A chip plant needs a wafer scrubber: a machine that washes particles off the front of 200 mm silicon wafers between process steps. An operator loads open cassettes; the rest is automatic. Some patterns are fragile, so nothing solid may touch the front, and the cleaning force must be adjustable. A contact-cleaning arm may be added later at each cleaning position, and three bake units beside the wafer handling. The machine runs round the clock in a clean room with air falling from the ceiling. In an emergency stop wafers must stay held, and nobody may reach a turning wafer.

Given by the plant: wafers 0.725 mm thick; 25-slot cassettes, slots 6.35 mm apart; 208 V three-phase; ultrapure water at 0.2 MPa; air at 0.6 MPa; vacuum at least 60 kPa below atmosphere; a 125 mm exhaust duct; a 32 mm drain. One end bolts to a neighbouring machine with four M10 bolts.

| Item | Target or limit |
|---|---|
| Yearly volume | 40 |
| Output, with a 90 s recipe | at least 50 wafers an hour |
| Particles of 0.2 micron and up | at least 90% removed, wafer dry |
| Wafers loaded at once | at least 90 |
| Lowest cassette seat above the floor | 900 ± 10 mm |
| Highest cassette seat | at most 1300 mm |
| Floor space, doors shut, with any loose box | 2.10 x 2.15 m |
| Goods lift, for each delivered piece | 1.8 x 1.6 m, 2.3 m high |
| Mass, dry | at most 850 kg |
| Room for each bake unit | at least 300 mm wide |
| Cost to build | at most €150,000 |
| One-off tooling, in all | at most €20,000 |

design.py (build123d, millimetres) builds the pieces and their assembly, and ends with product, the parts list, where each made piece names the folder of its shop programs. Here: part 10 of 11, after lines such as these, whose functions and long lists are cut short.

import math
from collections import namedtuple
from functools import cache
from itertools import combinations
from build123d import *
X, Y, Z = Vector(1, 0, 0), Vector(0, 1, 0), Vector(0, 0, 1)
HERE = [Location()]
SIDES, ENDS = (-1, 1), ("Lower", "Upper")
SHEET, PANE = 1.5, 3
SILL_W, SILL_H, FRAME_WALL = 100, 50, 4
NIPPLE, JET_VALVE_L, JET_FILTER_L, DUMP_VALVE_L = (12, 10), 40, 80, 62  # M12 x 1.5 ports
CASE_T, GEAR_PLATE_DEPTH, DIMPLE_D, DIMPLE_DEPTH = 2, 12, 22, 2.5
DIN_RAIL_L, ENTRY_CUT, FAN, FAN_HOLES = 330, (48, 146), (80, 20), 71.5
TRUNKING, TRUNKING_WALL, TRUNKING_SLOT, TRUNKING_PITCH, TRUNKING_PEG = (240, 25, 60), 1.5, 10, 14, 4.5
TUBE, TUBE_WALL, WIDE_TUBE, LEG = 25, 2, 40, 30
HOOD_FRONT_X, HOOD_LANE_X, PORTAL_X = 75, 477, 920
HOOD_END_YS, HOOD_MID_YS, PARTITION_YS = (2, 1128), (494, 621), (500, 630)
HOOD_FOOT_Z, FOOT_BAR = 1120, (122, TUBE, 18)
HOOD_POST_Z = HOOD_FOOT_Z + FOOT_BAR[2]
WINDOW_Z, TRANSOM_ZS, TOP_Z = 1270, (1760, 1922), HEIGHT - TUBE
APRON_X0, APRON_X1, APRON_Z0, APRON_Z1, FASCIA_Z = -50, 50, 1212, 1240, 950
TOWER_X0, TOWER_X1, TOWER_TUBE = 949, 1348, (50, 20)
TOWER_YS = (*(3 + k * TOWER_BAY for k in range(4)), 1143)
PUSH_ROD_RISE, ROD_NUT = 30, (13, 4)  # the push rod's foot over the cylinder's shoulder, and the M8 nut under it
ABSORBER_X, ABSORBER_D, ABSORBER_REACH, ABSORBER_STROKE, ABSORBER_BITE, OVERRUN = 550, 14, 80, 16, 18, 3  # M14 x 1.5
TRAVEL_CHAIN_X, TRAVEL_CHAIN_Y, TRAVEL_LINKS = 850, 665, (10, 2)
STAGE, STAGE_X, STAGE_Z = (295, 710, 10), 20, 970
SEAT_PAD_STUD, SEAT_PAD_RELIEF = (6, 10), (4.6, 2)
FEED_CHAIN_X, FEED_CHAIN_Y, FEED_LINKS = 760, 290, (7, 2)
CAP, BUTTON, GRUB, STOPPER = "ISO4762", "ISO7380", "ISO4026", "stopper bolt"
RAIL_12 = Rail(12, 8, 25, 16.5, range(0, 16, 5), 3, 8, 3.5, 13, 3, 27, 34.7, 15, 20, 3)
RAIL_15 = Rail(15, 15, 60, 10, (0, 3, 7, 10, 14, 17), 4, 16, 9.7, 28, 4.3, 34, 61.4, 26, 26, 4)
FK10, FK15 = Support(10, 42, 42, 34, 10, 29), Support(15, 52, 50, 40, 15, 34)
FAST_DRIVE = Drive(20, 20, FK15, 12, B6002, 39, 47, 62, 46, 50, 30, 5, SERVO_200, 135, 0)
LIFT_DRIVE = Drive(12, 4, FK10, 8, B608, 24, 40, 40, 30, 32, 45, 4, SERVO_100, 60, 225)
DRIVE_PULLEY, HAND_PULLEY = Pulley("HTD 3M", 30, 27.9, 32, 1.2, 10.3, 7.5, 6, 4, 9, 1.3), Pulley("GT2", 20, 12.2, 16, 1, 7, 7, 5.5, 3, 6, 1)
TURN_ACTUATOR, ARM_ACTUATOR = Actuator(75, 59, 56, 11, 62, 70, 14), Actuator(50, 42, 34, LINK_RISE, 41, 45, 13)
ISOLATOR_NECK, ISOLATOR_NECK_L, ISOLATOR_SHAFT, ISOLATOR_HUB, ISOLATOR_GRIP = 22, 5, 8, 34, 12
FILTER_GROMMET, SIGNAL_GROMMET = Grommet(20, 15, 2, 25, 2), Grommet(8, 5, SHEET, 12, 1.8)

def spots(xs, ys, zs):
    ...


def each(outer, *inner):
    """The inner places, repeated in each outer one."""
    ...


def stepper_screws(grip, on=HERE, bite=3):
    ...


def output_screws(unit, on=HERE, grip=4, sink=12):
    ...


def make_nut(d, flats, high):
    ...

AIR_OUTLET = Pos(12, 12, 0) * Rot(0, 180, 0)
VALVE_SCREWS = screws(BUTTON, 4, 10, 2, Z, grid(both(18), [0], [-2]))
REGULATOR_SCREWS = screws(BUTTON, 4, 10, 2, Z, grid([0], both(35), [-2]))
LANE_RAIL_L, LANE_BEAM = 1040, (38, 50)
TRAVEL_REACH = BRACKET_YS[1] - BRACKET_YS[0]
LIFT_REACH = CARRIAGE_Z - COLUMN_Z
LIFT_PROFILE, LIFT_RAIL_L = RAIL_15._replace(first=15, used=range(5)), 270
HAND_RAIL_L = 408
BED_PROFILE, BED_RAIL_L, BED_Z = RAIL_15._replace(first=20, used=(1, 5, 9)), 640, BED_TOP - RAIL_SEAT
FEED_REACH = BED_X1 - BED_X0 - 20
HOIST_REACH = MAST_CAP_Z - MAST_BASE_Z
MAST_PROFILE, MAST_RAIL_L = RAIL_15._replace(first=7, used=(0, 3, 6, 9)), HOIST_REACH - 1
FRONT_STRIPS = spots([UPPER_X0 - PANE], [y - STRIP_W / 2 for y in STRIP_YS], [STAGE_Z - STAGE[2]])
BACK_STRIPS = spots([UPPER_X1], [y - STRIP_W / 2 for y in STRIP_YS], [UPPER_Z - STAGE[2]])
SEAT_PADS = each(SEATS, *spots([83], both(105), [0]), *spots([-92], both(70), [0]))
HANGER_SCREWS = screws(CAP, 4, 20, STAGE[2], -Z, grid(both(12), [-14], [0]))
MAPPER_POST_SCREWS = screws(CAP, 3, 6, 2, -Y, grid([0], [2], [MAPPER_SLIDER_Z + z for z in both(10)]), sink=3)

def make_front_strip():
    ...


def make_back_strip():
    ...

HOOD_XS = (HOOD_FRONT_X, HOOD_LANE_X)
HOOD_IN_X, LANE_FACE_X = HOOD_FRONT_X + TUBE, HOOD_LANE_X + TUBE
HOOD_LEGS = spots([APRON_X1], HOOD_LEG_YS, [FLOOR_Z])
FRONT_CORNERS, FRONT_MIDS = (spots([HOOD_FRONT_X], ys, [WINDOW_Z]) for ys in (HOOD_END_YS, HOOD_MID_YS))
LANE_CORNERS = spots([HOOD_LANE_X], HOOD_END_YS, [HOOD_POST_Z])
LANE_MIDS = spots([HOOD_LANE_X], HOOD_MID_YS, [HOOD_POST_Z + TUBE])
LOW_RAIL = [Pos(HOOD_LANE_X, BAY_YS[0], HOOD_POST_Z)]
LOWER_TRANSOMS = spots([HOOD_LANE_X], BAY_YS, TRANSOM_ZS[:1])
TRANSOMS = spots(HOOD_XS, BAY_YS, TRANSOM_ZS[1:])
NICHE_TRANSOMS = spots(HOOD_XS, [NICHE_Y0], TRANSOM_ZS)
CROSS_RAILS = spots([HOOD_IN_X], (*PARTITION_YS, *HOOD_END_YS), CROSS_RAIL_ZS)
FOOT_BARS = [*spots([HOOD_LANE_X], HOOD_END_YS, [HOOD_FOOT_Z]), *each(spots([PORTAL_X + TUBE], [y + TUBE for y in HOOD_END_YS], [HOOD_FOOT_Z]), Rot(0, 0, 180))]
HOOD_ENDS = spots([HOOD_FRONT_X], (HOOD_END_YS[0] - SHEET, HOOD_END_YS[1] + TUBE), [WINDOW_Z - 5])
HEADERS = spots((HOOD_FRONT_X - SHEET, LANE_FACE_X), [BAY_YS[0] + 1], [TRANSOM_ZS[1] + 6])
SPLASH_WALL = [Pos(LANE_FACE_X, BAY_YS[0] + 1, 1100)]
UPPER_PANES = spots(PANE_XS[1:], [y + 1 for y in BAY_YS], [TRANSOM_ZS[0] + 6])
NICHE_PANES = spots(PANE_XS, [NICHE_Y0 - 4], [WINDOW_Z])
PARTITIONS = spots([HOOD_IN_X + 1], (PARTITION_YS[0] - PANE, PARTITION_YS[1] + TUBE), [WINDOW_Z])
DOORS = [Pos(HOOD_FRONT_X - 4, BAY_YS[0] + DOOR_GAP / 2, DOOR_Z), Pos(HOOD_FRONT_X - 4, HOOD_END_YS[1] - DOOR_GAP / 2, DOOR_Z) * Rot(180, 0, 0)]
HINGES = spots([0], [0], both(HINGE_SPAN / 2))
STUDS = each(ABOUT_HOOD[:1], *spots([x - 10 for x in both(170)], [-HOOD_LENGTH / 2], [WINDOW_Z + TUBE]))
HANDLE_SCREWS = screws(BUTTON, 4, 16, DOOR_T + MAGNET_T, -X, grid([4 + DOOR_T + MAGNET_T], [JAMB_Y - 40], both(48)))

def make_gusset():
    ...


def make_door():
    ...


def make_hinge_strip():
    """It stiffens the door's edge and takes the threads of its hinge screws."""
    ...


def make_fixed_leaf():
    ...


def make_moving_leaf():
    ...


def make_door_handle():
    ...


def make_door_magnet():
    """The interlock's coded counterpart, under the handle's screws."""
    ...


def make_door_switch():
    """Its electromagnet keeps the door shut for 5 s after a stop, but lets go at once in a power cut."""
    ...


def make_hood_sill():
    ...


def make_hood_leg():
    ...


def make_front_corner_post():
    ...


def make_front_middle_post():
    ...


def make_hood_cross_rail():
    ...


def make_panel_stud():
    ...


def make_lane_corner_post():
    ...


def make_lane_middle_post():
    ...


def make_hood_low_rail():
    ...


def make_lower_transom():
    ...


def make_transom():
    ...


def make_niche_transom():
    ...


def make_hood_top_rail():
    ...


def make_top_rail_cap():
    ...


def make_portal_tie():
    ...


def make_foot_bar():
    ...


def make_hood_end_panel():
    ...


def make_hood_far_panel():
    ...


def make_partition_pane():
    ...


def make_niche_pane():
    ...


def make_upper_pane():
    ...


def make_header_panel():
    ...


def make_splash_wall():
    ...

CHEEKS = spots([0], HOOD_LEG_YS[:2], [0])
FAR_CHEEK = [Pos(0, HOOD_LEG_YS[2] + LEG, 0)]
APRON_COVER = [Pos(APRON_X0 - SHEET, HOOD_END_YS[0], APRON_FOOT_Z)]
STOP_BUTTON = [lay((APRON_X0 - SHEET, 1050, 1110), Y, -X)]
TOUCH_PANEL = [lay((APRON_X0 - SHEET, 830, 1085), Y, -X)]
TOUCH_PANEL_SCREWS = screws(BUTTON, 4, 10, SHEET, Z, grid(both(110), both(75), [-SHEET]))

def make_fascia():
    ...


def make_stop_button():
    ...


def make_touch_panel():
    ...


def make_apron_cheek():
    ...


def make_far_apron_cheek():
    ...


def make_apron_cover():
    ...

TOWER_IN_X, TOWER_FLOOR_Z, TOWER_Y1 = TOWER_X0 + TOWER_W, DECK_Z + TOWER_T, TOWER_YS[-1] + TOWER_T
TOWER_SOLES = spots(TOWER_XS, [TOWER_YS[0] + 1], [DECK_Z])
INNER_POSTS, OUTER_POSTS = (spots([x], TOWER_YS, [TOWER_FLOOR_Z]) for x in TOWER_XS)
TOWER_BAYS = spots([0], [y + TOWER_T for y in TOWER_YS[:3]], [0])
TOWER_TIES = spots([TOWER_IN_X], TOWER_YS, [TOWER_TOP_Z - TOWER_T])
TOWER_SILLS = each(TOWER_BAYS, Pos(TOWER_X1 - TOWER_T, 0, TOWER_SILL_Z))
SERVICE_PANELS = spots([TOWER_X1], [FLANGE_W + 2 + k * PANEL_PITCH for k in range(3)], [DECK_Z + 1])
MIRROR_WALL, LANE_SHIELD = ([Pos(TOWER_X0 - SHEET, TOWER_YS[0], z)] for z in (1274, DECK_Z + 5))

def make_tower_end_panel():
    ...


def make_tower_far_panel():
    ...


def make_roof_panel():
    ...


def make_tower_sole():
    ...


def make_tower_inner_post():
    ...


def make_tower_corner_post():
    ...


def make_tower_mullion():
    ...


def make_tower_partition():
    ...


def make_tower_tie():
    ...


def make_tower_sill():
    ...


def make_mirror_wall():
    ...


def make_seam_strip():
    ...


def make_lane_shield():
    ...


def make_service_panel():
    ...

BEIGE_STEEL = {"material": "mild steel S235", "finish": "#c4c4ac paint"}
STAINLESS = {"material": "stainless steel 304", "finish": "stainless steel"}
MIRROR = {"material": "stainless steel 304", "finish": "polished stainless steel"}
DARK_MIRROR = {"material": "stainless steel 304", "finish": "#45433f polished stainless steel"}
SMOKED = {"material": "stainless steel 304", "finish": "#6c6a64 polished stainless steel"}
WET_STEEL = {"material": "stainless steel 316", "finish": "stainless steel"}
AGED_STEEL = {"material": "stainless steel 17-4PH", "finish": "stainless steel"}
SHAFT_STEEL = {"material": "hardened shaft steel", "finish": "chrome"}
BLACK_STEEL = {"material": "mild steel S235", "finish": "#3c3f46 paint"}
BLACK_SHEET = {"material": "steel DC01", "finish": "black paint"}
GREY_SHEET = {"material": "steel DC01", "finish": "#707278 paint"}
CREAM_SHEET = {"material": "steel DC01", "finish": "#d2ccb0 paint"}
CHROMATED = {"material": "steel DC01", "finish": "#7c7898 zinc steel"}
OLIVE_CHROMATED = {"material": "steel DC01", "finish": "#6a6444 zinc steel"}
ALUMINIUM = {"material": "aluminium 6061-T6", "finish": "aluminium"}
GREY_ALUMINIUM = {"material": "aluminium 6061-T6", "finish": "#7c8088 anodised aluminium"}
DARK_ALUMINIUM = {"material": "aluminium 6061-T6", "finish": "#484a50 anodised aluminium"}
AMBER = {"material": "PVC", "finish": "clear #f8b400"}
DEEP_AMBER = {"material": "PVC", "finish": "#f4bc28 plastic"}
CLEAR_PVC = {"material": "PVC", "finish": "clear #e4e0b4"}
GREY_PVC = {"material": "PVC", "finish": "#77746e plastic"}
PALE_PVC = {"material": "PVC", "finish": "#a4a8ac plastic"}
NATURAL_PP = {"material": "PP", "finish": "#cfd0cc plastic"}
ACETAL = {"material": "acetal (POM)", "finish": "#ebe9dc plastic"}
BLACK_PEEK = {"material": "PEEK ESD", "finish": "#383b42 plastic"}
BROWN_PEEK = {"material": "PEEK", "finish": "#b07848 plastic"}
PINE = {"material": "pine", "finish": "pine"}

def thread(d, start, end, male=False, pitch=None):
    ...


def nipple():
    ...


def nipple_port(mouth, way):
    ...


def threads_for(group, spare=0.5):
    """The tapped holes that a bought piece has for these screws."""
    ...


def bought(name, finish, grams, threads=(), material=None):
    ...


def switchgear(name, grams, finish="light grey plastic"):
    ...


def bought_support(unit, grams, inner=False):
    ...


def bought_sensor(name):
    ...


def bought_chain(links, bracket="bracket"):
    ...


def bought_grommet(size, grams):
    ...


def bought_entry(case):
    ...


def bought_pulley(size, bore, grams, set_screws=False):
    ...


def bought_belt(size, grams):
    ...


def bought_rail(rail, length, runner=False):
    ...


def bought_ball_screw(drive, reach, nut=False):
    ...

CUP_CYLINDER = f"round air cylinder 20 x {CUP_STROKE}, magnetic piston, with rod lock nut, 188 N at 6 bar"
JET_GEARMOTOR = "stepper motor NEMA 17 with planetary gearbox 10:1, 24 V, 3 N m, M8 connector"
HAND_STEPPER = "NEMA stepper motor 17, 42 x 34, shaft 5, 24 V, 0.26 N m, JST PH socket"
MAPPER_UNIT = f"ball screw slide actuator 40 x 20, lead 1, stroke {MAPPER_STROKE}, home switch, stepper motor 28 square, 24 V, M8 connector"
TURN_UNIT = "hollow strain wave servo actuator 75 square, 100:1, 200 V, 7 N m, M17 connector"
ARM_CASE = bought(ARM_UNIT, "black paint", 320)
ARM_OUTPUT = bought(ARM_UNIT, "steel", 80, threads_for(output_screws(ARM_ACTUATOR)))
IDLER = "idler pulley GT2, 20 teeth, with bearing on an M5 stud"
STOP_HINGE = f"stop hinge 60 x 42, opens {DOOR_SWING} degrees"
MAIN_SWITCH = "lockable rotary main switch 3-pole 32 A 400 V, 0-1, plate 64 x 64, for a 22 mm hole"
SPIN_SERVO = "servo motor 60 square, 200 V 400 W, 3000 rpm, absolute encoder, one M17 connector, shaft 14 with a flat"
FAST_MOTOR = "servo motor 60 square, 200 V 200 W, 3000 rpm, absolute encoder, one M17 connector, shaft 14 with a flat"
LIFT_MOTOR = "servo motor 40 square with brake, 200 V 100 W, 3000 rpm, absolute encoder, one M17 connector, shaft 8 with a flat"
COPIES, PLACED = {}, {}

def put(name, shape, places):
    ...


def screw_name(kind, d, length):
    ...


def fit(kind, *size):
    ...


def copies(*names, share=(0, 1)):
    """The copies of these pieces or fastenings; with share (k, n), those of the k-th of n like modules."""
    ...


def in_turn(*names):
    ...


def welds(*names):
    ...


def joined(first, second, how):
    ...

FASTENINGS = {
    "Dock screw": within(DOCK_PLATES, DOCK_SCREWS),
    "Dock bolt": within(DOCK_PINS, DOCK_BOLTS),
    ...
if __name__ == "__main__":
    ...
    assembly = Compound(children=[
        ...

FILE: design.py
        *put("Front strip", make_front_strip(), FRONT_STRIPS),  # Front strip
        *put("Back strip", make_back_strip(), BACK_STRIPS),  # Back strip
        *put("Hood sill", make_hood_sill(), [Pos(APRON_X1, HOOD_END_YS[0], WINDOW_Z - TUBE)]),  # Hood sill
        *put("Hood leg", make_hood_leg(), HOOD_LEGS),  # Hood leg
        *put("Front corner post", make_front_corner_post(), FRONT_CORNERS),  # Front corner post
        *put("Front middle post", make_front_middle_post(), FRONT_MIDS),  # Front middle post
        *put("Hood cross rail", make_hood_cross_rail(), CROSS_RAILS),  # Hood cross rail
        *put("Panel stud", make_panel_stud(), STUDS),  # Panel stud
        *put("Lane corner post", make_lane_corner_post(), [*LANE_CORNERS, *spots([PORTAL_X], HOOD_END_YS, [HOOD_POST_Z])]),  # Lane corner post
        *put("Lane middle post", make_lane_middle_post(), LANE_MIDS),  # Lane middle post
        *put("Hood low rail", make_hood_low_rail(), LOW_RAIL),  # Hood low rail
        *put("Lower transom", make_lower_transom(), LOWER_TRANSOMS),  # Lower transom
        *put("Transom", make_transom(), TRANSOMS),  # Transom
        *put("Niche transom", make_niche_transom(), NICHE_TRANSOMS),  # Niche transom
        *put("Hood top rail", make_hood_top_rail(), spots(HOOD_XS, HOOD_END_YS[:1], [TOP_Z])),  # Hood top rail
        *put("Top rail cap", make_top_rail_cap(), spots([HOOD_LANE_X + TUBE_WALL], (HOOD_END_YS[0], HOOD_END_YS[1] + TUBE - 2), [TOP_Z + TUBE_WALL])),  # Top rail cap
        *put("Portal tie", make_portal_tie(), spots([LANE_FACE_X], HOOD_END_YS, [TOP_Z])),  # Portal tie
        *put("Foot bar", make_foot_bar(), FOOT_BARS),  # Foot bar
        *put("Gusset", make_gusset(), each(FOOT_BARS, Pos(TUBE, 0, FOOT_BAR[2]))),  # Gusset
        *put("Hood end panel", make_hood_end_panel(), HOOD_ENDS[:1]),  # Hood end panel
        *put("Hood far panel", make_hood_far_panel(), HOOD_ENDS[1:]),  # Hood far panel
        *put("Partition pane", make_partition_pane(), PARTITIONS),  # Partition pane
        *put("Niche pane", make_niche_pane(), NICHE_PANES),  # Niche pane
        *put("Upper pane", make_upper_pane(), UPPER_PANES),  # Upper pane
        *put("Header panel", make_header_panel(), HEADERS),  # Header panel
        *put("Splash wall", make_splash_wall(), SPLASH_WALL),  # Splash wall
        *put("Door switch", make_door_switch(), DOORS),  # Door switch
        *put("Hinge fixed leaf", make_fixed_leaf(), each(DOORS, *HINGES)),  # Hinge fixed leaf
        *put("Hinge moving leaf", make_moving_leaf(), each(DOORS, *HINGES)),  # Hinge moving leaf
        *put("Door", make_door(), DOORS),  # Door
        *put("Hinge strip", make_hinge_strip(), DOORS),  # Hinge strip
        *put("Door handle", make_door_handle(), DOORS),  # Door handle
        *put("Door magnet", make_door_magnet(), DOORS),  # Door magnet
        *put("Fascia", make_fascia(), HERE),  # Fascia
        *put("Stop button", make_stop_button(), STOP_BUTTON),  # Stop button
        *put("Stop button nut", make_nut(22, 28, 6), each(STOP_BUTTON, Pos(0, 0, -6 - SHEET))),  # Stop button nut
        *put("Touch panel", make_touch_panel(), TOUCH_PANEL),  # Touch panel
        *put("Apron cheek", make_apron_cheek(), CHEEKS),  # Apron cheek
        *put("Far apron cheek", make_far_apron_cheek(), FAR_CHEEK),  # Far apron cheek
        *put("Apron cover", make_apron_cover(), APRON_COVER),  # Apron cover
        *put("Tower sole", make_tower_sole(), TOWER_SOLES),  # Tower sole
        *put("Tower inner post", make_tower_inner_post(), INNER_POSTS),  # Tower inner post
        *put("Tower corner post", make_tower_corner_post(), OUTER_POSTS[::4]),  # Tower corner post
        *put("Tower mullion", make_tower_mullion(), OUTER_POSTS[1:4]),  # Tower mullion
        *put("Tower partition", make_tower_partition(), spots([TOWER_IN_X], [y + 4 for y in TOWER_YS[1:4]], [TOWER_FLOOR_Z])),  # Tower partition
        *put("Tower tie", make_tower_tie(), TOWER_TIES),  # Tower tie
        *put("Tower sill", make_tower_sill(), TOWER_SILLS),  # Tower sill
        *put("Roof panel", make_roof_panel(), TOWER_BAYS),  # Roof panel
        *put("Mirror wall", make_mirror_wall(), MIRROR_WALL),  # Mirror wall
        *put("Seam strip", make_seam_strip(), [Pos(TOWER_X0 - 2 * SHEET, 745, 1274)]),  # Seam strip
        *put("Lane shield", make_lane_shield(), LANE_SHIELD),  # Lane shield
        *put("Tower end panel", make_tower_end_panel(), HERE),  # Tower end panel
        *put("Tower far panel", make_tower_far_panel(), HERE),  # Tower far panel
        *put("Service panel", make_service_panel(), SERVICE_PANELS),  # Service panel
        *fit(GRUB, 4, 8),  # Grub screw M4x8
        *fit(GRUB, 4, 12),  # Grub screw M4x12
        *fit(CAP, 3, 6),  # Cap screw M3x6
        *fit(CAP, 3, 8),  # Cap screw M3x8
        *fit(CAP, 3, 12),  # Cap screw M3x12
        *fit(CAP, 3, 16),  # Cap screw M3x16
        *fit(CAP, 3, 60),  # Cap screw M3x60
        *fit(CAP, 4, 8),  # Cap screw M4x8
        *fit(CAP, 4, 10),  # Cap screw M4x10
        *fit(CAP, 4, 16),  # Cap screw M4x16
        *fit(CAP, 4, 20),  # Cap screw M4x20
        *fit(CAP, 4, 45),  # Cap screw M4x45
        *fit(CAP, 4, 50),  # Cap screw M4x50
        *fit(CAP, 4, 70),  # Cap screw M4x70
        *fit(CAP, 5, 10),  # Cap screw M5x10
        *fit(CAP, 5, 20),  # Cap screw M5x20
        *fit(CAP, 5, 25),  # Cap screw M5x25
        *fit(CAP, 6, 12),  # Cap screw M6x12
        *fit(CAP, 6, 16),  # Cap screw M6x16
        *fit(CAP, 6, 20),  # Cap screw M6x20
        *fit(CAP, 6, 25),  # Cap screw M6x25
        *fit(CAP, 6, 30),  # Cap screw M6x30
        *fit(CAP, 6, 70),  # Cap screw M6x70
        *fit(CAP, 6, 110),  # Cap screw M6x110
        *fit(CAP, 8, 25),  # Cap screw M8x25
        *fit(CAP, 8, 50),  # Cap screw M8x50
        *fit(BUTTON, 3, 6),  # Button screw M3x6
        *fit(BUTTON, 3, 8),  # Button screw M3x8
        *fit(BUTTON, 4, 5),  # Button screw M4x5
        *fit(BUTTON, 4, 6),  # Button screw M4x6
        *fit(BUTTON, 4, 8),  # Button screw M4x8
        *fit(BUTTON, 4, 10),  # Button screw M4x10
        *fit(BUTTON, 4, 12),  # Button screw M4x12
        *fit(BUTTON, 4, 16),  # Button screw M4x16
        *fit(BUTTON, 4, 25),  # Button screw M4x25
        *fit(BUTTON, 5, 10),  # Button screw M5x10
        *fit(STOPPER, 4, 16),  # Stopper screw M4x16
    ])

    COPIES.update({"Either mapper arm": in_turn("Mapper arm", "Far mapper arm"), "Either grommet": in_turn("Entry grommet", "Floor box grommet")})
    STATION_NUMBERS, MAPPER_NUMBERS = (1, 2), (1, 2, 3, 4)

    product = {
        "name": "Single-wafer spin scrubber, 200 mm",
        "yearly": 40,
        "pieces": {
            "End sill": {"folder": "end_sill", **BEIGE_STEEL},
            "Foot boss": {"folder": "foot_boss", **BEIGE_STEEL, "threads": [thread(16, (0, 0, 0), (0, 0, SILL_H))]},
            "Sill cap": {"folder": "sill_cap", **BEIGE_STEEL},
            "Long sill": {"folder": "long_sill", **BEIGE_STEEL},
            "Cross sill": {"folder": "cross_sill", **BEIGE_STEEL},
            "End post": {"folder": "end_post", **BEIGE_STEEL},
            "Dock post": {"folder": "dock_post", **BEIGE_STEEL},
            "Utility post": {"folder": "utility_post", **BEIGE_STEEL},
            "Side post": {"folder": "side_post", **BEIGE_STEEL},
            "Lane mid rail": {"folder": "lane_mid_rail", **BEIGE_STEEL},
            "Rear mid rail": {"folder": "rear_mid_rail", **BEIGE_STEEL},
            "Lower front lug": {"folder": "lower_front_lug", **BEIGE_STEEL},
            "Lower rear lug": {"folder": "lower_rear_lug", **BEIGE_STEEL},
            "Top rail": {"folder": "top_rail", **BEIGE_STEEL},
            "Rail cap": {"folder": "rail_cap", **BEIGE_STEEL},
            "Upper front lug": {"folder": "upper_front_lug", **BEIGE_STEEL},
            "Upper rear lug": {"folder": "upper_rear_lug", **BEIGE_STEEL},
            "Front beam": {"folder": "front_beam", **BEIGE_STEEL},
            "Rear beam": {"folder": "rear_beam", **BEIGE_STEEL},
            "Outer beam cap": {"folder": "outer_beam_cap", **BEIGE_STEEL},
            "Inner beam": {"folder": "inner_beam", **BEIGE_STEEL},
            "Inner beam cap": {"folder": "inner_beam_cap", **BEIGE_STEEL},
            "Front pad": {"folder": "front_pad", **BEIGE_STEEL},
            "Rear pad": {"folder": "rear_pad", **BEIGE_STEEL},
            "Indexer post": {"folder": "indexer_post", **BEIGE_STEEL},
            "Indexer corner post": {"folder": "indexer_corner_post", **BEIGE_STEEL},
            "Indexer rail": {"folder": "indexer_rail", **BEIGE_STEEL},
            "Indexer tie": {"folder": "indexer_tie", **BEIGE_STEEL},
            "Levelling foot": bought("levelling bolt M16 x 80 with lock nut, pad 30", "zinc steel", 205, [thread(16, (0, 0, 0), (0, 0, 58), male=True)]),

            "Timber": {"folder": "timber", **PINE},
            "Dock plate": {"folder": "dock_plate", **BEIGE_STEEL},
            "Dock pin": {"folder": "dock_pin", **BEIGE_STEEL},
            "Cover catch": bought("double ball catch 44 mm", "chrome", 20),
            "Tie mount": bought("push-in harness saddle 44 mm, for a 6.5 mm hole", "#d9ac3c plastic", 10, material="PA6"),
            "Leak tray": {"folder": "leak_tray", **STAINLESS},
            "Tray end": {"folder": "tray_end", **STAINLESS},
            "Valve panel": {"folder": "valve_panel", **DARK_MIRROR},
            "Filter grommet": bought_grommet(FILTER_GROMMET, 2),
            "Water valve": bought("air-operated PFA diaphragm valve 3/8 in with trickle bypass, spring shut", "#d8d8d4 plastic", 180, [*threads_for(VALVE_SCREWS), thread(12, (0, 0, 0), (0, 0, 12), pitch=1)], "PFA"),
            "Capsule filter": bought("capsule filter 0.05 micron, 80 x 110, PP shell", "white plastic", 260, [thread(12, (0, 0, 0), (0, 0, 12), male=True, pitch=1)], "PP"),
            "Rinse valve": bought("twin air-operated PFA manifold valve, eight outlets 5 mm with a needle each, spring shut", "#d8d8d4 plastic", 520, material="PFA"),
            "Leak sensor": bought("optical leak sensor, 24 V 0.5 W", "black plastic", 25),
            "Drain trap": {"folder": "drain_trap", **GREY_PVC},
            "Trap cap": {"folder": "trap_cap", **GREY_PVC},
            "Downpipe": {"folder": "downpipe", **GREY_PVC},
            "Standpipe": {"folder": "standpipe", **GREY_PVC},
            "Drain outlet": {"folder": "drain_outlet", **GREY_PVC},
            "Pump plate": {"folder": "pump_plate", **GREY_PVC},
            "Splash screen": {"folder": "splash_screen", **STAINLESS},
            "Jet pump": bought("air-driven plunger pump 25:1 with air regulator, damper and relief valve, 15 MPa at 6 bar, 316L", "stainless steel", 7400, [nipple_port((0, 52, 190), -Y)]),
            "Jet filter": bought("high-pressure in-line filter 0.1 micron, 20 MPa, 316L", "stainless steel", 220, [nipple()], "stainless steel 316"),
            "Jet valve": bought("air-operated 3/2 high-pressure valve, spring closed, 20 MPa, 316L, with pressure switch 24 V and M8 connector", "stainless steel", 560,
                                [nipple(), nipple_port((0, 0, JET_VALVE_L), -Z)], "stainless steel 316"),
            "Duct stand": {"folder": "duct_stand", **STAINLESS},
            "Duct pad": {"folder": "duct_pad", **GREY_PVC},
            "Cross duct": {"folder": "cross_duct", **GREY_PVC},
            "Exhaust header": {"folder": "exhaust_header", **GREY_PVC},
            "Header cap": {"folder": "header_cap", **GREY_PVC},
            "Exhaust riser": {"folder": "exhaust_riser", **GREY_PVC},
            "Duct end": {"folder": "duct_end", **GREY_PVC},
            "Exhaust stub": {"folder": "exhaust_stub", **PALE_PVC},
            "Utility plate": {"folder": "utility_plate", **DARK_MIRROR},
            "Union tray": {"folder": "union_tray", **GREY_PVC},
            "Bulkhead union": bought("bulkhead union with ball valve, bore 6, 316", "stainless steel", 240, [thread(20, (0, 0, -30), (0, 0, 0), male=True, pitch=1.5)]),
            "Union nut": bought("bulkhead nut M20 x 1.5, 316", "stainless steel", 15, [thread(20, (0, 0, 0), (0, 0, 6), pitch=1.5)]),
            "Air regulator": bought("air regulator with gauge and pre-wired pressure switch, 0.7 MPa", "black plastic", 600, [*threads_for(REGULATOR_SCREWS), nipple_port(AIR_OUTLET.position, Z)]),
            "Dump valve": bought("3/2 solenoid air dump valve with silencer, spring closed, 24 V 3 W, M8 connector", "aluminium", 160, [nipple()]),
            "Shelf strut": {"folder": "shelf_strut", **MIRROR},
            "Shelf": {"folder": "shelf", **STAINLESS},
            "Power supply": bought("enclosed power supply 200 V to 24 V, 240 W, with covered screw terminals", "aluminium", 900),
            "Valve manifold": bought("solenoid valve manifold, four twin 3/2 and two 5/2 valves with exhaust throttles, 24 V 1 W, push-in fittings, D-sub 15", "#45423c plastic", 650),
            "Hose coupling": bought("swaged hose coupling 3/8 in, 316", "stainless steel", 50),
            "Umbilical plug": switchgear("heavy-duty multipole plug with hood, 250 V 16 A", 350, "black plastic"),
            "Umbilical socket": bought("heavy-duty mains inlet connector in a surface housing with two cord grips, 250 V 16 A, with a signal insert", "aluminium", 620),
            "Front raceway": {"folder": "front_raceway", **STAINLESS},
            "Rear raceway": {"folder": "rear_raceway", **STAINLESS},
            "Cradle": {"folder": "cradle", **MIRROR},
            "Cradle cheek": {"folder": "cradle_cheek", **MIRROR},
            "Cradle rail": {"folder": "cradle_rail", **STAINLESS},
            "Controller chassis": {"folder": "controller_chassis", **CHROMATED},
            "Controller back": {"folder": "controller_back", **CHROMATED},
            "Controller plate": {"folder": "controller_plate", **CHROMATED},
            "Controller front": {"folder": "controller_front", **CREAM_SHEET},
            "Pilot lamp": bought("snap-in pilot lamp 12 mm, 24 V 0.5 W", "#a8281e plastic", 8),
            "Power socket": switchgear("snap-in circular panel socket 20 mm, 250 V 10 A", 25, "black plastic"),
            "Data port": bought("snap-in panel connector, 25 ways", "#30343c plastic", 10),
            "Controller cover": {"folder": "controller_cover", **CHROMATED},
            "Floor box chassis": {"folder": "floor_box_chassis", **OLIVE_CHROMATED},
            "Floor box back": {"folder": "floor_box_back", **OLIVE_CHROMATED},
            "Floor box plate": {"folder": "floor_box_plate", **OLIVE_CHROMATED},
            "Floor box cover": {"folder": "floor_box_cover", **OLIVE_CHROMATED},
            "Floor box front": {"folder": "floor_box_front", **CREAM_SHEET},
            "Earth stud": {"bought": "STUD M4x12"},
            "Earth nut": {"bought": "ISO4032 M4"},
            "Earth tab": bought("weld-on earth tab 6.3 x 0.8", "zinc steel", 0.8),
            "Entry grommet": bought_entry("controller"),
            "Floor box grommet": bought_entry("floor box"),
            "Fan": switchgear("axial fan 80 x 80 x 20, 24 V 2 W, 55 m3/h", 65, "black plastic"),
            "Top-hat rail": bought(f"top-hat rail 35 x 7.5, {DIN_RAIL_L} long", "zinc steel", 120),
            "Wiring duct": bought("slotted wiring duct {1} x {2}, {0} long, with lid and snap rivets".format(*TRUNKING), "grey plastic", 55, material="PVC"),
            "Mains terminal row": switchgear("row of seven three-wire rail terminals and five earth terminals 4 mm2 32 A with bridges and a screwed end clamp", 140),
            "Terminal row": switchgear("row of eight three-wire rail terminals 4 mm2 32 A with bridges and a screwed end clamp", 80),
            "Isolator": {**switchgear(MAIN_SWITCH, 170), "threads": [thread(ISOLATOR_NECK, (0, 0, -CASE_T), (0, 0, ISOLATOR_NECK_L), male=True, pitch=1)]},
            "Isolator plate": {**switchgear(MAIN_SWITCH, 30, "yellow plastic"), "threads": [thread(ISOLATOR_NECK, (0, 0, 0), (0, 0, ISOLATOR_NECK_L + 1), pitch=1)]},
            "Isolator handle": switchgear(MAIN_SWITCH, 20, "red plastic"),
            "Main breaker": switchgear("circuit breaker 3-pole C16 400 V with 30 mA earth leakage trip", 320),
            "Control breaker": switchgear("circuit breaker 2-pole C6 400 V", 140),
            "Contactor": switchgear("contactor 4-pole 25 A with mirror contact, coil 24 V", 520),
            "Safety relay": switchgear("safety relay 24 V, three two-channel inputs, feedback loop, and protected lock outputs that open 5 s late", 320, "yellow plastic"),
            "Rail supply": bought("rail power supply 200 V to 24 V 10 A 240 W", "aluminium", 1000),
            "Twin drive": switchgear("two-axis servo drive 2 x 0.4 kW, 200 V, with safe torque off and screen plate", 1500, "dark grey plastic"),
            "Triple drive": switchgear("three-axis servo drive 3 x 0.2 kW, 200 V, with safe torque off and screen plate", 1900, "dark grey plastic"),
            "Board support": {"bought": "snap-in board support, 10 high, for 4 mm holes", "material": "PA6", "finish": "white plastic", "grams": 0.5},
            "Control board": {"folder": "control_board", "material": "FR4", "finish": "green plastic"},
            "Spin deck": {"folder": "spin_deck", **GREY_ALUMINIUM},
            "Spindle bearing outer": {"bought": "BEARING 6004"},
            "Spindle bearing inner": {"bought": "BEARING 6004"},
            "Spindle housing": {"folder": "spindle_housing", **ALUMINIUM},
            "Spindle": {"folder": "spindle", **WET_STEEL},
            "Wave washer": {"bought": "wave washer 35 x 41 x 0.4 for bearing 6004, 100 N", "material": "spring steel", "finish": "blackened steel", "grams": 1.2, "flexible": True},
            "Bearing cap": {"folder": "bearing_cap", **ALUMINIUM},
            "Spin motor case": bought(SPIN_SERVO, "black paint", 1130),
            "Spin motor shaft": bought(SPIN_SERVO, "steel", 170),
            "Large nut plate": {"folder": "large_nut_plate", **STAINLESS},
            "Small nut plate": {"folder": "small_nut_plate", **STAINLESS},
            **{f"Pulley bore {bore}": bought_pulley(DRIVE_PULLEY, bore, 24) for bore in (8, 12, 14)},
            **{f"Set screws bore {bore}": bought_pulley(DRIVE_PULLEY, bore, 0.8, set_screws=True) for bore in (8, 12, 14)},
            "Long belt": bought_belt("HTD 3M, 9 wide, 360 long", 9),
            "Short belt": bought_belt("HTD 3M, 9 wide, 210 long", 5),
            "Large support": bought_support(FK15, 228),
            "Large support inner": bought_support(FK15, 45, inner=True),
            "Small support": bought_support(FK10, 118),
            "Small support inner": bought_support(FK10, 28, inner=True),
            "Seal block": {"folder": "seal_block", **ALUMINIUM},
            "Shaft seal": {"bought": "rotary shaft seal 12 x 24 x 7, pressure type, FKM", "material": "rubber FKM", "finish": "#5a4034 rubber", "grams": 4},
            "Hose barb": bought("swivel hose barb M5 for 4 mm tube, with seal", "brass", 2, [thread(5, (0, 0, -4), (0, 0, 0), male=True)]),
            "O-ring": {"bought": "O-ring 11.5 x 1.5, FKM", "material": "rubber FKM", "finish": "black rubber", "grams": 0.15},
            "Spin belt guard": {"folder": "spin_belt_guard", **STAINLESS},
            "Vacuum valve": bought("3/2 vacuum solenoid valve with switch, open without current, 24 V 2 W, push-in fittings, M8 connector", "aluminium", 220),
            "Ball bush": bought("long linear ball bush LM12L, 12 x 21 x 57", "steel", 80),
            "Cup cylinder barrel": bought(CUP_CYLINDER, "stainless steel", 190, [thread(22, (0, 0, 0), (0, 0, 20), male=True, pitch=1.5)]),
            "Cup cylinder rod": bought(CUP_CYLINDER, "chrome", 70, [thread(8, (0, 0, PUSH_ROD_RISE), (0, 0, 44), male=True)]),
            "Cup sensor": {"bought": "two-point magnetic cylinder sensor on a barrel clip, pre-wired, 24 V", "material": "PA6", "finish": "black plastic", "grams": 18},
            "Cup push rod": {"folder": "cup_push_rod", **WET_STEEL},
            "Cup guide rod": {"folder": "cup_guide_rod", **SHAFT_STEEL},
            "Cup carrier": {"folder": "cup_carrier", **ALUMINIUM},
            "Cup basin": {"folder": "cup_basin", **NATURAL_PP},
            "Exhaust spigot": {"folder": "exhaust_spigot", **NATURAL_PP},
            "Drain spigot": {"folder": "drain_spigot", **NATURAL_PP},
            "Baffle": {"folder": "baffle", **NATURAL_PP},
            "Back rinse nozzle": {"folder": "back_rinse_nozzle", **WET_STEEL},
            "Cup hood": {"folder": "cup_hood", **NATURAL_PP},
            "Cup wing": {"folder": "cup_wing", **NATURAL_PP},
            "Splash guard": {"folder": "splash_guard", **CLEAR_PVC},
            "Rinse fitting": bought("bored-through compression fitting with straight union for 5 mm tube, M8 stud with face seal", "stainless steel", 38, [thread(8, (0, 0, 0), (0, 0, 16), male=True)], "stainless steel 316"),
            "Rinse nozzle": {"folder": "rinse_nozzle", **WET_STEEL},
            "Spindle sleeve": {"folder": "spindle_sleeve", **WET_STEEL},
            "Chuck": {"folder": "chuck", **BLACK_PEEK},
            "Side stand": {"folder": "side_stand", **DARK_ALUMINIUM},
            "Side plate": {"folder": "side_plate", **ALUMINIUM},
            "Jet stand": {"folder": "jet_stand", **ALUMINIUM},
            "Jet guard": {"folder": "jet_guard", **MIRROR},
            "Jet motor case": bought(JET_GEARMOTOR, "black paint", 560, threads_for(stepper_screws(5))),
            "Jet motor shaft": bought(JET_GEARMOTOR, "steel", 60),
            "Jet shaft": {"folder": "jet_shaft", **AGED_STEEL},
            "Jet bearing outer": {"bought": "BEARING 6001"},
            "Jet bearing inner": {"bought": "BEARING 6001"},
            "Jet spacer": {"folder": "jet_spacer", **ALUMINIUM},
            "Jet retainer": {"folder": "jet_retainer", **WET_STEEL},
            "Home sensor": bought_sensor("inductive sensor, flush, 2 mm on all metals"),
            "Jet hub": {"folder": "jet_hub", **WET_STEEL},
            "Jet arm": {"folder": "jet_arm", **WET_STEEL},
            "Jet head": {"folder": "jet_head", **WET_STEEL},
            "Jet nozzle": bought("sapphire jet nozzle 0.15 mm, M10 x 1 with a captive FKM face seal", "stainless steel", 14, [thread(10, (0, 0, 0), (0, 0, 8), male=True, pitch=1)]),
            "Hose guard": bought("high-pressure hose end M10 x 1 with a captive FKM face seal and a spring guard", "#8c9c98 paint", 90, [thread(10, (0, 0, -8), (0, 0, 0), male=True, pitch=1)]),
            "Pot post": {"folder": "pot_post", **STAINLESS},
            "Pot floor": {"folder": "pot_floor", **MIRROR},
            "Pot shield": {"folder": "pot_shield", **MIRROR},
            "Pot wall": {"folder": "pot_wall", **MIRROR},
            "Lift column": {"folder": "lift_column", **ALUMINIUM},
            "Lift rail": bought_rail(RAIL_15, LIFT_RAIL_L),
            "Lift block": bought_rail(RAIL_15, LIFT_RAIL_L, runner=True),
            "Lift slide": {"folder": "lift_slide", **ALUMINIUM},
            "Lift ball nut": bought_ball_screw(LIFT_DRIVE, LIFT_REACH, nut=True),
            "Lift ball screw": bought_ball_screw(LIFT_DRIVE, LIFT_REACH),
            "Lift plate": {"folder": "lift_plate", **BLACK_STEEL},
            "Lift motor case": bought(LIFT_MOTOR, "black paint", 650),
            "Lift motor shaft": bought(LIFT_MOTOR, "steel", 60),
            "Lift belt guard": {"folder": "lift_belt_guard", **STAINLESS},
            "Carriage": {"folder": "carriage", **ALUMINIUM},
            "Small tail bearing outer": {"bought": "BEARING 608"},
            "Small tail bearing inner": {"bought": "BEARING 608"},
            "Travel nut block": {"folder": "nut_block", **ALUMINIUM},
            "Near lane bracket": {"folder": "near_lane_bracket", **GREY_ALUMINIUM},
            "Shock absorber": bought(f"hydraulic shock absorber M{ABSORBER_D} x 1.5, stroke {ABSORBER_STROKE}, 20 J", "stainless steel", 80,
                                     [thread(ABSORBER_D, (0, 0, -ABSORBER_BITE), (0, 0, 0), male=True, pitch=1.5)]),
            "Lane beam": {"folder": "lane_beam", **GREY_ALUMINIUM},
            "Lane rail": bought_rail(RAIL_15, LANE_RAIL_L),
            "Lane block": bought_rail(RAIL_15, LANE_RAIL_L, runner=True),
            "Travel ball nut": bought_ball_screw(FAST_DRIVE, TRAVEL_REACH, nut=True),
            "Travel ball screw": bought_ball_screw(FAST_DRIVE, TRAVEL_REACH),
            "Travel plate": {"folder": "travel_plate", **BLACK_STEEL},
            "Travel motor case": bought(FAST_MOTOR, "black paint", 783),
            "Travel motor shaft": bought(FAST_MOTOR, "steel", 117),
            "Belt cover": {"folder": "belt_cover", **STAINLESS},
            "Far lane bracket": {"folder": "far_lane_bracket", **GREY_ALUMINIUM},
            "Large tail bearing outer": {"bought": "BEARING 6002"},
            "Large tail bearing inner": {"bought": "BEARING 6002"},
            "Chain tray": {"folder": "chain_tray", **STAINLESS},
            "Travel chain": bought_chain(TRAVEL_LINKS),
            "Chain bracket": bought("moving end bracket for drag chain 18 x 37", "black plastic", 10, material="PA6-GF30"),
            "Turn seat": {"folder": "turn_seat", **ALUMINIUM},
            "Turn actuator case": bought(TURN_UNIT, "black paint", 950),
            "Turn actuator output": bought(TURN_UNIT, "steel", 250, threads_for(output_screws(TURN_ACTUATOR))),
            "Turn stop": {"folder": "turn_stop", **STAINLESS},
            "Head plate": {"folder": "head_plate", **ALUMINIUM},
            "Hand motor case": bought(HAND_STEPPER, "black paint", 180, threads_for(stepper_screws(5))),
            "Hand motor shaft": bought(HAND_STEPPER, "steel", 50),
            "Hand rail": bought_rail(RAIL_12, HAND_RAIL_L),
            "Hand block": bought_rail(RAIL_12, HAND_RAIL_L, runner=True),
            "Hand pulley": bought_pulley(HAND_PULLEY, 5, 6),
            "Hand set screws": bought_pulley(HAND_PULLEY, 5, 0.45, set_screws=True),
            "Idler stud": bought(IDLER, "steel", 4, [thread(5, (0, 0, -7), (0, 0, 0), male=True)]),
            "Idler wheel": bought(IDLER, "aluminium", 4),
            "Hand belt": bought_belt("GT2, 6 wide, 818 long", 6),
            "Upper hand bracket": {"folder": "upper_hand_bracket", **ALUMINIUM},
            "Lower hand bracket": {"folder": "lower_hand_bracket", **ALUMINIUM},
            "Cover pillar": {"folder": "cover_pillar", **ALUMINIUM},
            "Head cover": {"folder": "head_cover", **STAINLESS},
            "Shield boss": {"folder": "shield_boss", **ALUMINIUM},
            "Hand shield": {"folder": "hand_shield", **STAINLESS},
            "Lower hand": {"folder": "ring_hand", **ALUMINIUM},
            "Lower hand pad": {"folder": "hand_pad", **BROWN_PEEK},
            "Upper hand": {"folder": "ring_hand", **ALUMINIUM},
            "Upper hand pad": {"folder": "hand_pad", **BROWN_PEEK},
            "Sensor bow": {"folder": "sensor_bow", **STAINLESS},
            "Wafer sensor": bought_sensor("reflex photoelectric sensor, 150 mm"),
            "Bed": {"folder": "bed", **GREY_ALUMINIUM},
            "Bed rail": bought_rail(RAIL_15, BED_RAIL_L),
            "Bed block": bought_rail(RAIL_15, BED_RAIL_L, runner=True),
            "Saddle": {"folder": "saddle", **ALUMINIUM},
            "Feed nut block": {"folder": "nut_block", **ALUMINIUM},
            "Feed ball nut": bought_ball_screw(FAST_DRIVE, FEED_REACH, nut=True),
            "Feed ball screw": bought_ball_screw(FAST_DRIVE, FEED_REACH),
            "Feed plate": {"folder": "feed_plate", **BLACK_STEEL},
            "Feed motor case": bought(FAST_MOTOR, "black paint", 783),
            "Feed motor shaft": bought(FAST_MOTOR, "steel", 117),
            "Feed belt guard": {"folder": "feed_belt_guard", **STAINLESS},
            "Tail block": {"folder": "tail_block", **ALUMINIUM},
            "Feed chain": bought_chain(FEED_LINKS, "bracket with tie comb"),
            "Rail cover": {"folder": "rail_cover", **MIRROR},
            "Mast wall": {"folder": "mast_wall", **ALUMINIUM},
            "Mast rail": bought_rail(RAIL_15, MAST_RAIL_L),
            "Mast block": bought_rail(RAIL_15, MAST_RAIL_L, runner=True),
            "Mast": {"folder": "mast", **ALUMINIUM},
            "Hoist ball nut": bought_ball_screw(LIFT_DRIVE, HOIST_REACH, nut=True),
            "Hoist ball screw": bought_ball_screw(LIFT_DRIVE, HOIST_REACH),
            "Mast base": {"folder": "mast_base", **BLACK_STEEL},
            "Hoist motor case": bought(LIFT_MOTOR, "black paint", 650),
            "Hoist motor shaft": bought(LIFT_MOTOR, "steel", 60),
            "Hoist belt guard": {"folder": "hoist_belt_guard", **STAINLESS},
            "Mast cover": {"folder": "mast_cover", **GREY_SHEET},
            "Mast cap": {"folder": "mast_cap", **ALUMINIUM},
            "Mast spacer": {"folder": "mast_spacer", **ALUMINIUM},
            "Chain carrier": {"folder": "chain_carrier", **STAINLESS},
            "Motor hood": {"folder": "motor_hood", **BLACK_SHEET},
            "Shoulder seat": {"folder": "shoulder_seat", **ALUMINIUM},
            "Shoulder case": ARM_CASE,
            "Shoulder output": ARM_OUTPUT,
            "Inner link": {"folder": "link", **ALUMINIUM},
            "Elbow case": ARM_CASE,
            "Elbow output": ARM_OUTPUT,
            "Outer link": {"folder": "link", **ALUMINIUM},
            "Wrist case": ARM_CASE,
            "Wrist output": ARM_OUTPUT,
            "Blade holder": {"folder": "blade_holder", **ALUMINIUM},
            "Blade": {"folder": "blade", **DARK_ALUMINIUM},
            "Blade foil": {"folder": "blade_foil", **STAINLESS},
            "Runner": {"folder": "runner", **STAINLESS},
            "Short stage post": {"folder": "short_stage_post", **STAINLESS},
            "Tall stage post": {"folder": "tall_stage_post", **STAINLESS},
            "Lower stage bearer": {"folder": "lower_stage_bearer", **STAINLESS},
            "Stage bearer": {"folder": "stage_bearer", **STAINLESS},
            "Indexer rear post": {"folder": "indexer_rear_post", **STAINLESS},
            "Indexer top rail": {"folder": "indexer_top_rail", **STAINLESS},
            "Indexer cross bar": {"folder": "indexer_cross_bar", **STAINLESS},
            "Indexer wall": {"folder": "indexer_wall", **MIRROR},
            "Grate": {"folder": "grate", **STAINLESS},
            "Signal grommet": bought_grommet(SIGNAL_GROMMET, 0.4),
            "Signal tower": bought("signal tower 60 mm on a pole, three lamps, pre-wired, 24 V 3 W", "white plastic", 700),
            "Indexer rear panel": {"folder": "indexer_rear_panel", **STAINLESS},
            "Indexer rear pane": {"folder": "indexer_rear_pane", **DEEP_AMBER},
            "Mapper slide": bought(MAPPER_UNIT, "blackened steel", 720, threads_for(HANGER_SCREWS)),
            "Mapper slider": bought(MAPPER_UNIT, "steel", 70, threads_for(MAPPER_POST_SCREWS)),
            "Mapper post": {"folder": "mapper_post", **DARK_ALUMINIUM},
            "Stage plate": {"folder": "stage_plate", **ALUMINIUM, "threads": [thread(SEAT_PAD_STUD[0], p.position, p.position - STAGE[2] * Z) for p in SEAT_PADS]},
            "Seat pad": {"folder": "seat_pad", **ACETAL, "threads": [thread(SEAT_PAD_STUD[0], -SEAT_PAD_RELIEF[1] * Z, -SEAT_PAD_STUD[1] * Z, male=True)]},
            "Side guide": {"folder": "side_guide", **ACETAL},
            "Bar block": {"folder": "bar_block", **ACETAL},
            "Stop block": {"folder": "stop_block", **ACETAL},
            "Right corner guide": {"folder": "right_corner_guide", **ACETAL},
            "Left corner guide": {"folder": "left_corner_guide", **ACETAL},
            "Sensor bar": bought("cassette presence switch bar, 24 V, JST GH socket", "black plastic", 45),
            "Mapper arm": {"folder": "mapper_arm", **ALUMINIUM},
            "Far mapper arm": {"folder": "far_mapper_arm", **ALUMINIUM},
            "Beam head": bought("through-beam fibre head for wafer mapping, with a bend-proof fibre to cut to length", "black plastic", 6),
            "Fibre amplifier": bought("fibre sensor amplifier with bracket, NPN 24 V, M8 connector", "black plastic", 60),
            "Front strip": {"folder": "front_strip", **AMBER},
            "Back strip": {"folder": "back_strip", **AMBER},
            "Hood sill": {"folder": "hood_sill", **STAINLESS},
            "Hood leg": {"folder": "hood_leg", **MIRROR},
            "Front corner post": {"folder": "front_corner_post", **STAINLESS},
            "Front middle post": {"folder": "front_middle_post", **STAINLESS},
            "Hood cross rail": {"folder": "hood_cross_rail", **STAINLESS},
            "Panel stud": {"folder": "panel_stud", **STAINLESS},
            "Lane corner post": {"folder": "lane_corner_post", **STAINLESS},
            "Lane middle post": {"folder": "lane_middle_post", **STAINLESS},
            "Hood low rail": {"folder": "hood_low_rail", **STAINLESS},
            "Lower transom": {"folder": "lower_transom", **STAINLESS},
            "Transom": {"folder": "transom", **STAINLESS},
            "Niche transom": {"folder": "niche_transom", **STAINLESS},
            "Hood top rail": {"folder": "hood_top_rail", **STAINLESS},
            "Top rail cap": {"folder": "top_rail_cap", **STAINLESS},
            "Portal tie": {"folder": "portal_tie", **STAINLESS},
            "Foot bar": {"folder": "foot_bar", **STAINLESS},
            "Gusset": {"folder": "gusset", **STAINLESS},
            "Hood end panel": {"folder": "hood_end_panel", **STAINLESS},
            "Hood far panel": {"folder": "hood_far_panel", **MIRROR},
            "Partition pane": {"folder": "partition_pane", **DEEP_AMBER},
            "Niche pane": {"folder": "niche_pane", **AMBER},
            "Upper pane": {"folder": "upper_pane", **AMBER},
            "Header panel": {"folder": "header_panel", **STAINLESS},
            "Splash wall": {"folder": "splash_wall", **DARK_MIRROR},
            "Door switch": bought("coded door interlock with electromagnetic guard lock 300 N and holding magnet 30 N, 24 V 4 W, M12 connector", "black plastic", 330),
            "Door magnet": bought("coded armature plate for the door interlock, 96 between holes", "black plastic", 110),
            "Hinge fixed leaf": bought(STOP_HINGE, "stainless steel", 28),
            "Hinge moving leaf": bought(STOP_HINGE, "stainless steel", 20),
            "Door": {"folder": "door", **AMBER},
            "Hinge strip": {"folder": "hinge_strip", **STAINLESS},
            "Door handle": bought("bow handle, 96 between M4 holes", "aluminium", 35, threads_for(HANDLE_SCREWS)),
            "Fascia": {"folder": "fascia", **MIRROR},
            "Stop button": bought("emergency stop button 22 mm, mushroom 40, two break contacts", "red plastic", 60, [thread(22, (0, 0, -15), (0, 0, 0), male=True, pitch=1)]),
            "Stop button nut": bought("panel nut M22 x 1", "black plastic", 4, [thread(22, (0, 0, 0), (0, 0, 6), pitch=1)]),
            "Touch panel": bought("touch panel 10.4 in, 24 V 12 W, M12 connector", "dark grey plastic", 1300, threads_for(TOUCH_PANEL_SCREWS), "PC-ABS"),
            "Apron cheek": {"folder": "apron_cheek", **DARK_MIRROR},
            "Far apron cheek": {"folder": "far_apron_cheek", **DARK_MIRROR},
            "Apron cover": {"folder": "apron_cover", **MIRROR},
            "Tower sole": {"folder": "tower_sole", **STAINLESS},
            "Tower inner post": {"folder": "tower_inner_post", **STAINLESS},
            "Tower corner post": {"folder": "tower_corner_post", **STAINLESS},
            "Tower mullion": {"folder": "tower_mullion", **SMOKED},
            "Tower partition": {"folder": "tower_partition", **DARK_MIRROR},
            "Tower tie": {"folder": "tower_tie", **DARK_MIRROR},
            "Tower sill": {"folder": "tower_sill", **STAINLESS},
            "Roof panel": {"folder": "roof_panel", **DARK_MIRROR},
            "Mirror wall": {"folder": "mirror_wall", **MIRROR},
            "Seam strip": {"folder": "seam_strip", **STAINLESS},
            "Lane shield": {"folder": "lane_shield", **DARK_MIRROR},
            "Tower end panel": {"folder": "tower_end_panel", **STAINLESS},
            "Tower far panel": {"folder": "tower_far_panel", **STAINLESS},
            "Service panel": {"folder": "service_panel", **STAINLESS},
            **{screw_name(*group[:3]): {"bought": f"{group.kind} M{group.d}x{group.length}", "finish": "stainless steel"} for group in FASTENINGS.values()},
            "Stopper screw M4x16": bought("stopper bolt M4 x 16 with urethane head 10", "stainless steel", 5, [thread(4, (0, 0, -16), (0, 0, 0), male=True)]),
        },
        "bodies": {
            "frame": ["End sill-1"],
            **{f"spindle {k + 1}": copies("Lower spindle bearing inner", "Spindle", "Upper spindle bearing inner", "Spindle pulley", "Spindle set screws",
                "Spindle sleeve", "Chuck ring", "Chuck", "Chuck screw", share=(k, 2)) for k in range(2)},
            **{f"spin rotor {k + 1}": copies("Spin motor shaft", "Spin motor pulley", "Spin motor set screws", share=(k, 2)) for k in range(2)},
            **{f"cup {k + 1}": copies("Cup cylinder rod", "Cup push rod", "Cup guide rod", "Cup carrier", "Cup rod screw", "Cup basin", "Exhaust spigot",
                "Drain spigot", "Basin screw", "Baffle", "Baffle screw", "Back rinse nozzle", "Cup hood", "Cup wing", "Splash guard",
                "Splash guard screw", "Rinse fitting", "Rinse nozzle", share=(k, 2)) for k in range(2)},
            **{f"jet arm {k + 1}": copies("Jet motor shaft", "Jet shaft", "Jet shaft screw", "Lower jet inner", "Upper jet inner", "Jet hub", "Jet hub screw", "Jet arm",
                "Jet head", "Jet arm screw", "Jet nozzle", "Hose guard", share=(k, 2)) for k in range(2)},
            "carriage": copies("Lift column", "Lift rail", "Lift rail screw", "Lift support", "Lift plate", "Lift plate screw", "Lift support screw",
                "Lift motor case", "Lift nut plate", "Lift motor screw", "Lift belt", "Lift belt guard", "Carriage", "Lift column screw", "Lift bearing outer", "Travel nut block",
                "Travel nut block screw", "Lane block", "Lane block screw", "Travel ball nut", "Travel nut screw", "Lift stopper", "Travel sensor", "Travel bracket", "Travel bracket screw"),
            "lift": copies("Lift block", "Lift slide", "Lift block screw", "Lift ball nut", "Lift nut screw", "Turn seat", "Turn seat screw",
                "Turn actuator case", "Turn stop", "Turn actuator screw"),
            "lift screw": copies("Lift ball screw", "Lift support inner", "Lift pulley", "Lift set screws", "Lift bearing inner"),
            "lift rotor": copies("Lift motor shaft", "Lift motor pulley", "Lift motor set screws"),
            "travel screw": copies("Travel ball screw", "Travel support inner", "Travel pulley", "Travel set screws", "Travel bearing inner"),
            "travel rotor": copies("Travel motor shaft", "Travel motor pulley", "Travel motor set screws"),
            "head": copies("Turn actuator output", "Head plate", "Head plate screw", "Turn stopper", "Hand motor case", "Hand motor screw", "Hand rail", "Hand rail screw",
                "Idler stud", "Hand belt", "Cover pillar", "Head cover", "Head cover screw", "Shield boss", "Hand shield", "Hand shield screw",
                "Sensor bow", "Bow screw", "Hand sensor", "Wafer sensor"),
            "upper hand rotor": copies("Hand motor shaft", "Hand pulley", "Hand set screws", share=(0, 2)),
            "lower hand rotor": copies("Hand motor shaft", "Hand pulley", "Hand set screws", share=(1, 2)),
            "upper hand": copies("Hand block", share=(0, 2)) + copies("Upper hand bracket", "Upper bracket screw", "Upper hand", "Upper hand screw",
                "Upper hand pad", "Upper pad screw"),
            "lower hand": copies("Hand block", share=(1, 2)) + copies("Lower hand bracket", "Lower bracket screw", "Lower hand", "Lower hand screw",
                "Lower hand pad", "Lower pad screw"),
            "upper hand idler": copies("Idler wheel", share=(0, 2)),
            "lower hand idler": copies("Idler wheel", share=(1, 2)),
            "saddle": copies("Bed block", "Saddle", "Feed nut block", "Feed nut block screw", "Saddle screw", "Feed ball nut", "Feed nut screw", "Mast wall",
                "Mast rail", "Mast rail screw", "Hoist support", "Mast base", "Mast wall screw", "Hoist support screw", "Hoist motor case",
                "Hoist nut plate", "Hoist motor screw", "Hoist belt", "Hoist belt guard", "Mast cover", "Mast cover screw", "Mast cap", "Mast cap screw", "Hoist bearing outer", "Mast spacer",
                "Mast base screw", "Motor hood", "Motor hood screw", "Mast stopper", "Mast top stopper", "Chain carrier", "Chain carrier screw",
                "Feed bracket", "Feed bracket screw"),
            "feed screw": copies("Feed ball screw", "Feed support inner", "Feed pulley", "Feed set screws", "Feed bearing inner"),
            "feed rotor": copies("Feed motor shaft", "Feed motor pulley", "Feed motor set screws"),
            "mast": copies("Mast block", "Mast", "Mast block screw", "Hoist ball nut", "Hoist nut screw", "Shoulder seat", "Shoulder seat screw",
                "Shoulder case", "Shoulder screw"),
            "hoist screw": copies("Hoist ball screw", "Hoist support inner", "Hoist pulley", "Hoist set screws", "Hoist bearing inner"),
            "hoist rotor": copies("Hoist motor shaft", "Hoist motor pulley", "Hoist motor set screws"),
            "inner link": copies("Shoulder output", "Inner link", "Inner link screw", "Elbow case", "Elbow screw"),
            "outer link": copies("Elbow output", "Outer link", "Outer link screw", "Wrist case", "Wrist screw"),
            "blade": copies("Wrist output", "Blade holder", "Blade barb", "Blade ring", "Blade", "Blade foil", "Blade screw"),
            **{f"mapper {k + 1}": copies("Mapper slider", "Mapper post", "Mapper post screw", "Either mapper arm", "Mapper arm screw", "Beam head", "Beam head screw",
                share=(k, 4)) for k in range(4)},
            **{f"door {k + 1}": copies("Hinge moving leaf", "Hinge door screw", "Door", "Hinge strip", "Door handle", "Door magnet", "Handle screw", share=(k, 2)) for k in range(2)},
            "isolator handle": copies("Isolator handle"),
        },
        "joins": [
            *welds("End sill", "Foot boss", "Sill cap", "Long sill", "Cross sill", "End post", "Dock post", "Utility post", "Side post", "Lane mid rail", "Rear mid rail",
                   "Lower front lug", "Lower rear lug", "Top rail", "Rail cap", "Upper front lug", "Upper rear lug", "Front beam", "Rear beam", "Inner beam",
                   "Front pad", "Rear pad", "Indexer post", "Indexer corner post", "Indexer rail", "Indexer tie"),
            *welds("Leak tray", "Tray end", "Valve panel"),
            *welds("Drain trap", "Trap cap", "Downpipe", "Standpipe", "Drain outlet"),
            *([f"{case} chassis-1", f"{case} {piece}-1", "weld"] for case in ("Controller", "Floor box") for piece in ("back", "plate")),
            *(pair for n, back in ((1, "Controller back-1"), (2, "Floor box back-1")) for pair in ([f"Earth stud-{n}", back, "press"], [copies("Either grommet")[n - 1], back, "snap"])),
            *([support, seat, "snap"] for k, case in enumerate(("Controller", "Floor box")) for support in copies("Board support", share=(k, 2)) for seat in (f"{case} plate-1", f"Control board-{k + 1}")),
            *([tab, f"{case} {side.lower()}-1", "weld"] for side in ("Cover", "Front") for tab, case in zip(copies(f"{side} tab"), ("Controller", "Floor box"))),
            *joined("Mains terminal row", "Top-hat rail", "clamp"), *joined("Terminal row", "Top-hat rail", "clamp"),
            *welds("Cross duct", "Duct pad", "Exhaust header", "Header cap", "Exhaust riser", "Duct end", "Exhaust stub"),
            *welds("Pot post", "Pot floor", "Pot shield", "Pot wall"),
            *welds("Runner", "Short stage post", "Tall stage post", "Lower stage bearer", "Stage bearer", "Indexer rear post", "Indexer top rail",
                   "Indexer cross bar", "Indexer wall"),
            *welds("Hood sill", "Hood leg", "Front corner post", "Front middle post", "Hood cross rail", "Panel stud", "Lane corner post", "Lane middle post",
                   "Hood low rail", "Lower transom", "Transom", "Niche transom", "Hood top rail", "Top rail cap", "Portal tie", "Foot bar", "Gusset", "Hood far panel", "Splash wall"),
            *welds("Tower sole", "Tower inner post", "Tower corner post", "Tower mullion", "Tower partition", "Tower tie", "Tower sill"),
            *joined("Roof panel", "Tower tie", "weld"), *joined("Tower far panel", "Tower corner post", "weld"),
            *(pair for sheet in ("Mirror wall", "Lane shield", "Tower far panel") for pair in joined(sheet, "Tower inner post", "weld")),
            *joined("Outer beam cap", "Front beam", "weld"), *joined("Outer beam cap", "Rear beam", "weld"), *joined("Inner beam cap", "Inner beam", "weld"),
            *joined("Seam strip", "Mirror wall", "weld"), *joined("Cradle rail", "Cradle cheek", "weld"), *joined("Cup wing", "Cup hood", "weld"),
            *joined("Dock pin", "Indexer rail", "weld"), *joined("Exhaust spigot", "Cup basin", "weld"), *joined("Drain spigot", "Cup basin", "weld"),
            *([*pair, "crimp"] for pair in zip(copies("Rinse fitting"), copies("Rinse nozzle"))),  # the nut squeezes a ferrule on the tube
            *joined("Back rinse nozzle", "Baffle", "press"),
            *(pair for fitting in ("Pilot lamp", "Power socket", "Data port") for pair in joined(fitting, "Controller front", "snap")),

            *joined("Filter grommet", "Valve panel", "snap"), *joined("Signal grommet", "Grate", "snap"),
            *joined("Wiring duct", "Controller plate", "snap"), *(pair for tube in ("Top rail", "End post") for pair in joined("Tie mount", tube, "snap")),
            *joined("End sill", "Timber", "rests"), *joined("Signal tower", "Grate", "rests"),
            *(pair for end in ENDS for pair in joined(f"{end} spindle bearing inner", "Spindle", "press")),
            *joined("Lower spindle bearing outer", "Spindle housing", "press"), *joined("Shaft seal", "Seal block", "press"),
            *joined("Ball bush", "Spin deck", "glue"), *joined("Cup sensor", "Cup cylinder barrel", "snap"),
            *joined("Cup hood", "Cup basin", "rests"), ["Blade foil-1", "Blade-1", "glue"],
            *joined("Jet bearing inner", "Jet shaft", "press"), *joined("Jet bearing outer", "Jet stand", "press"),
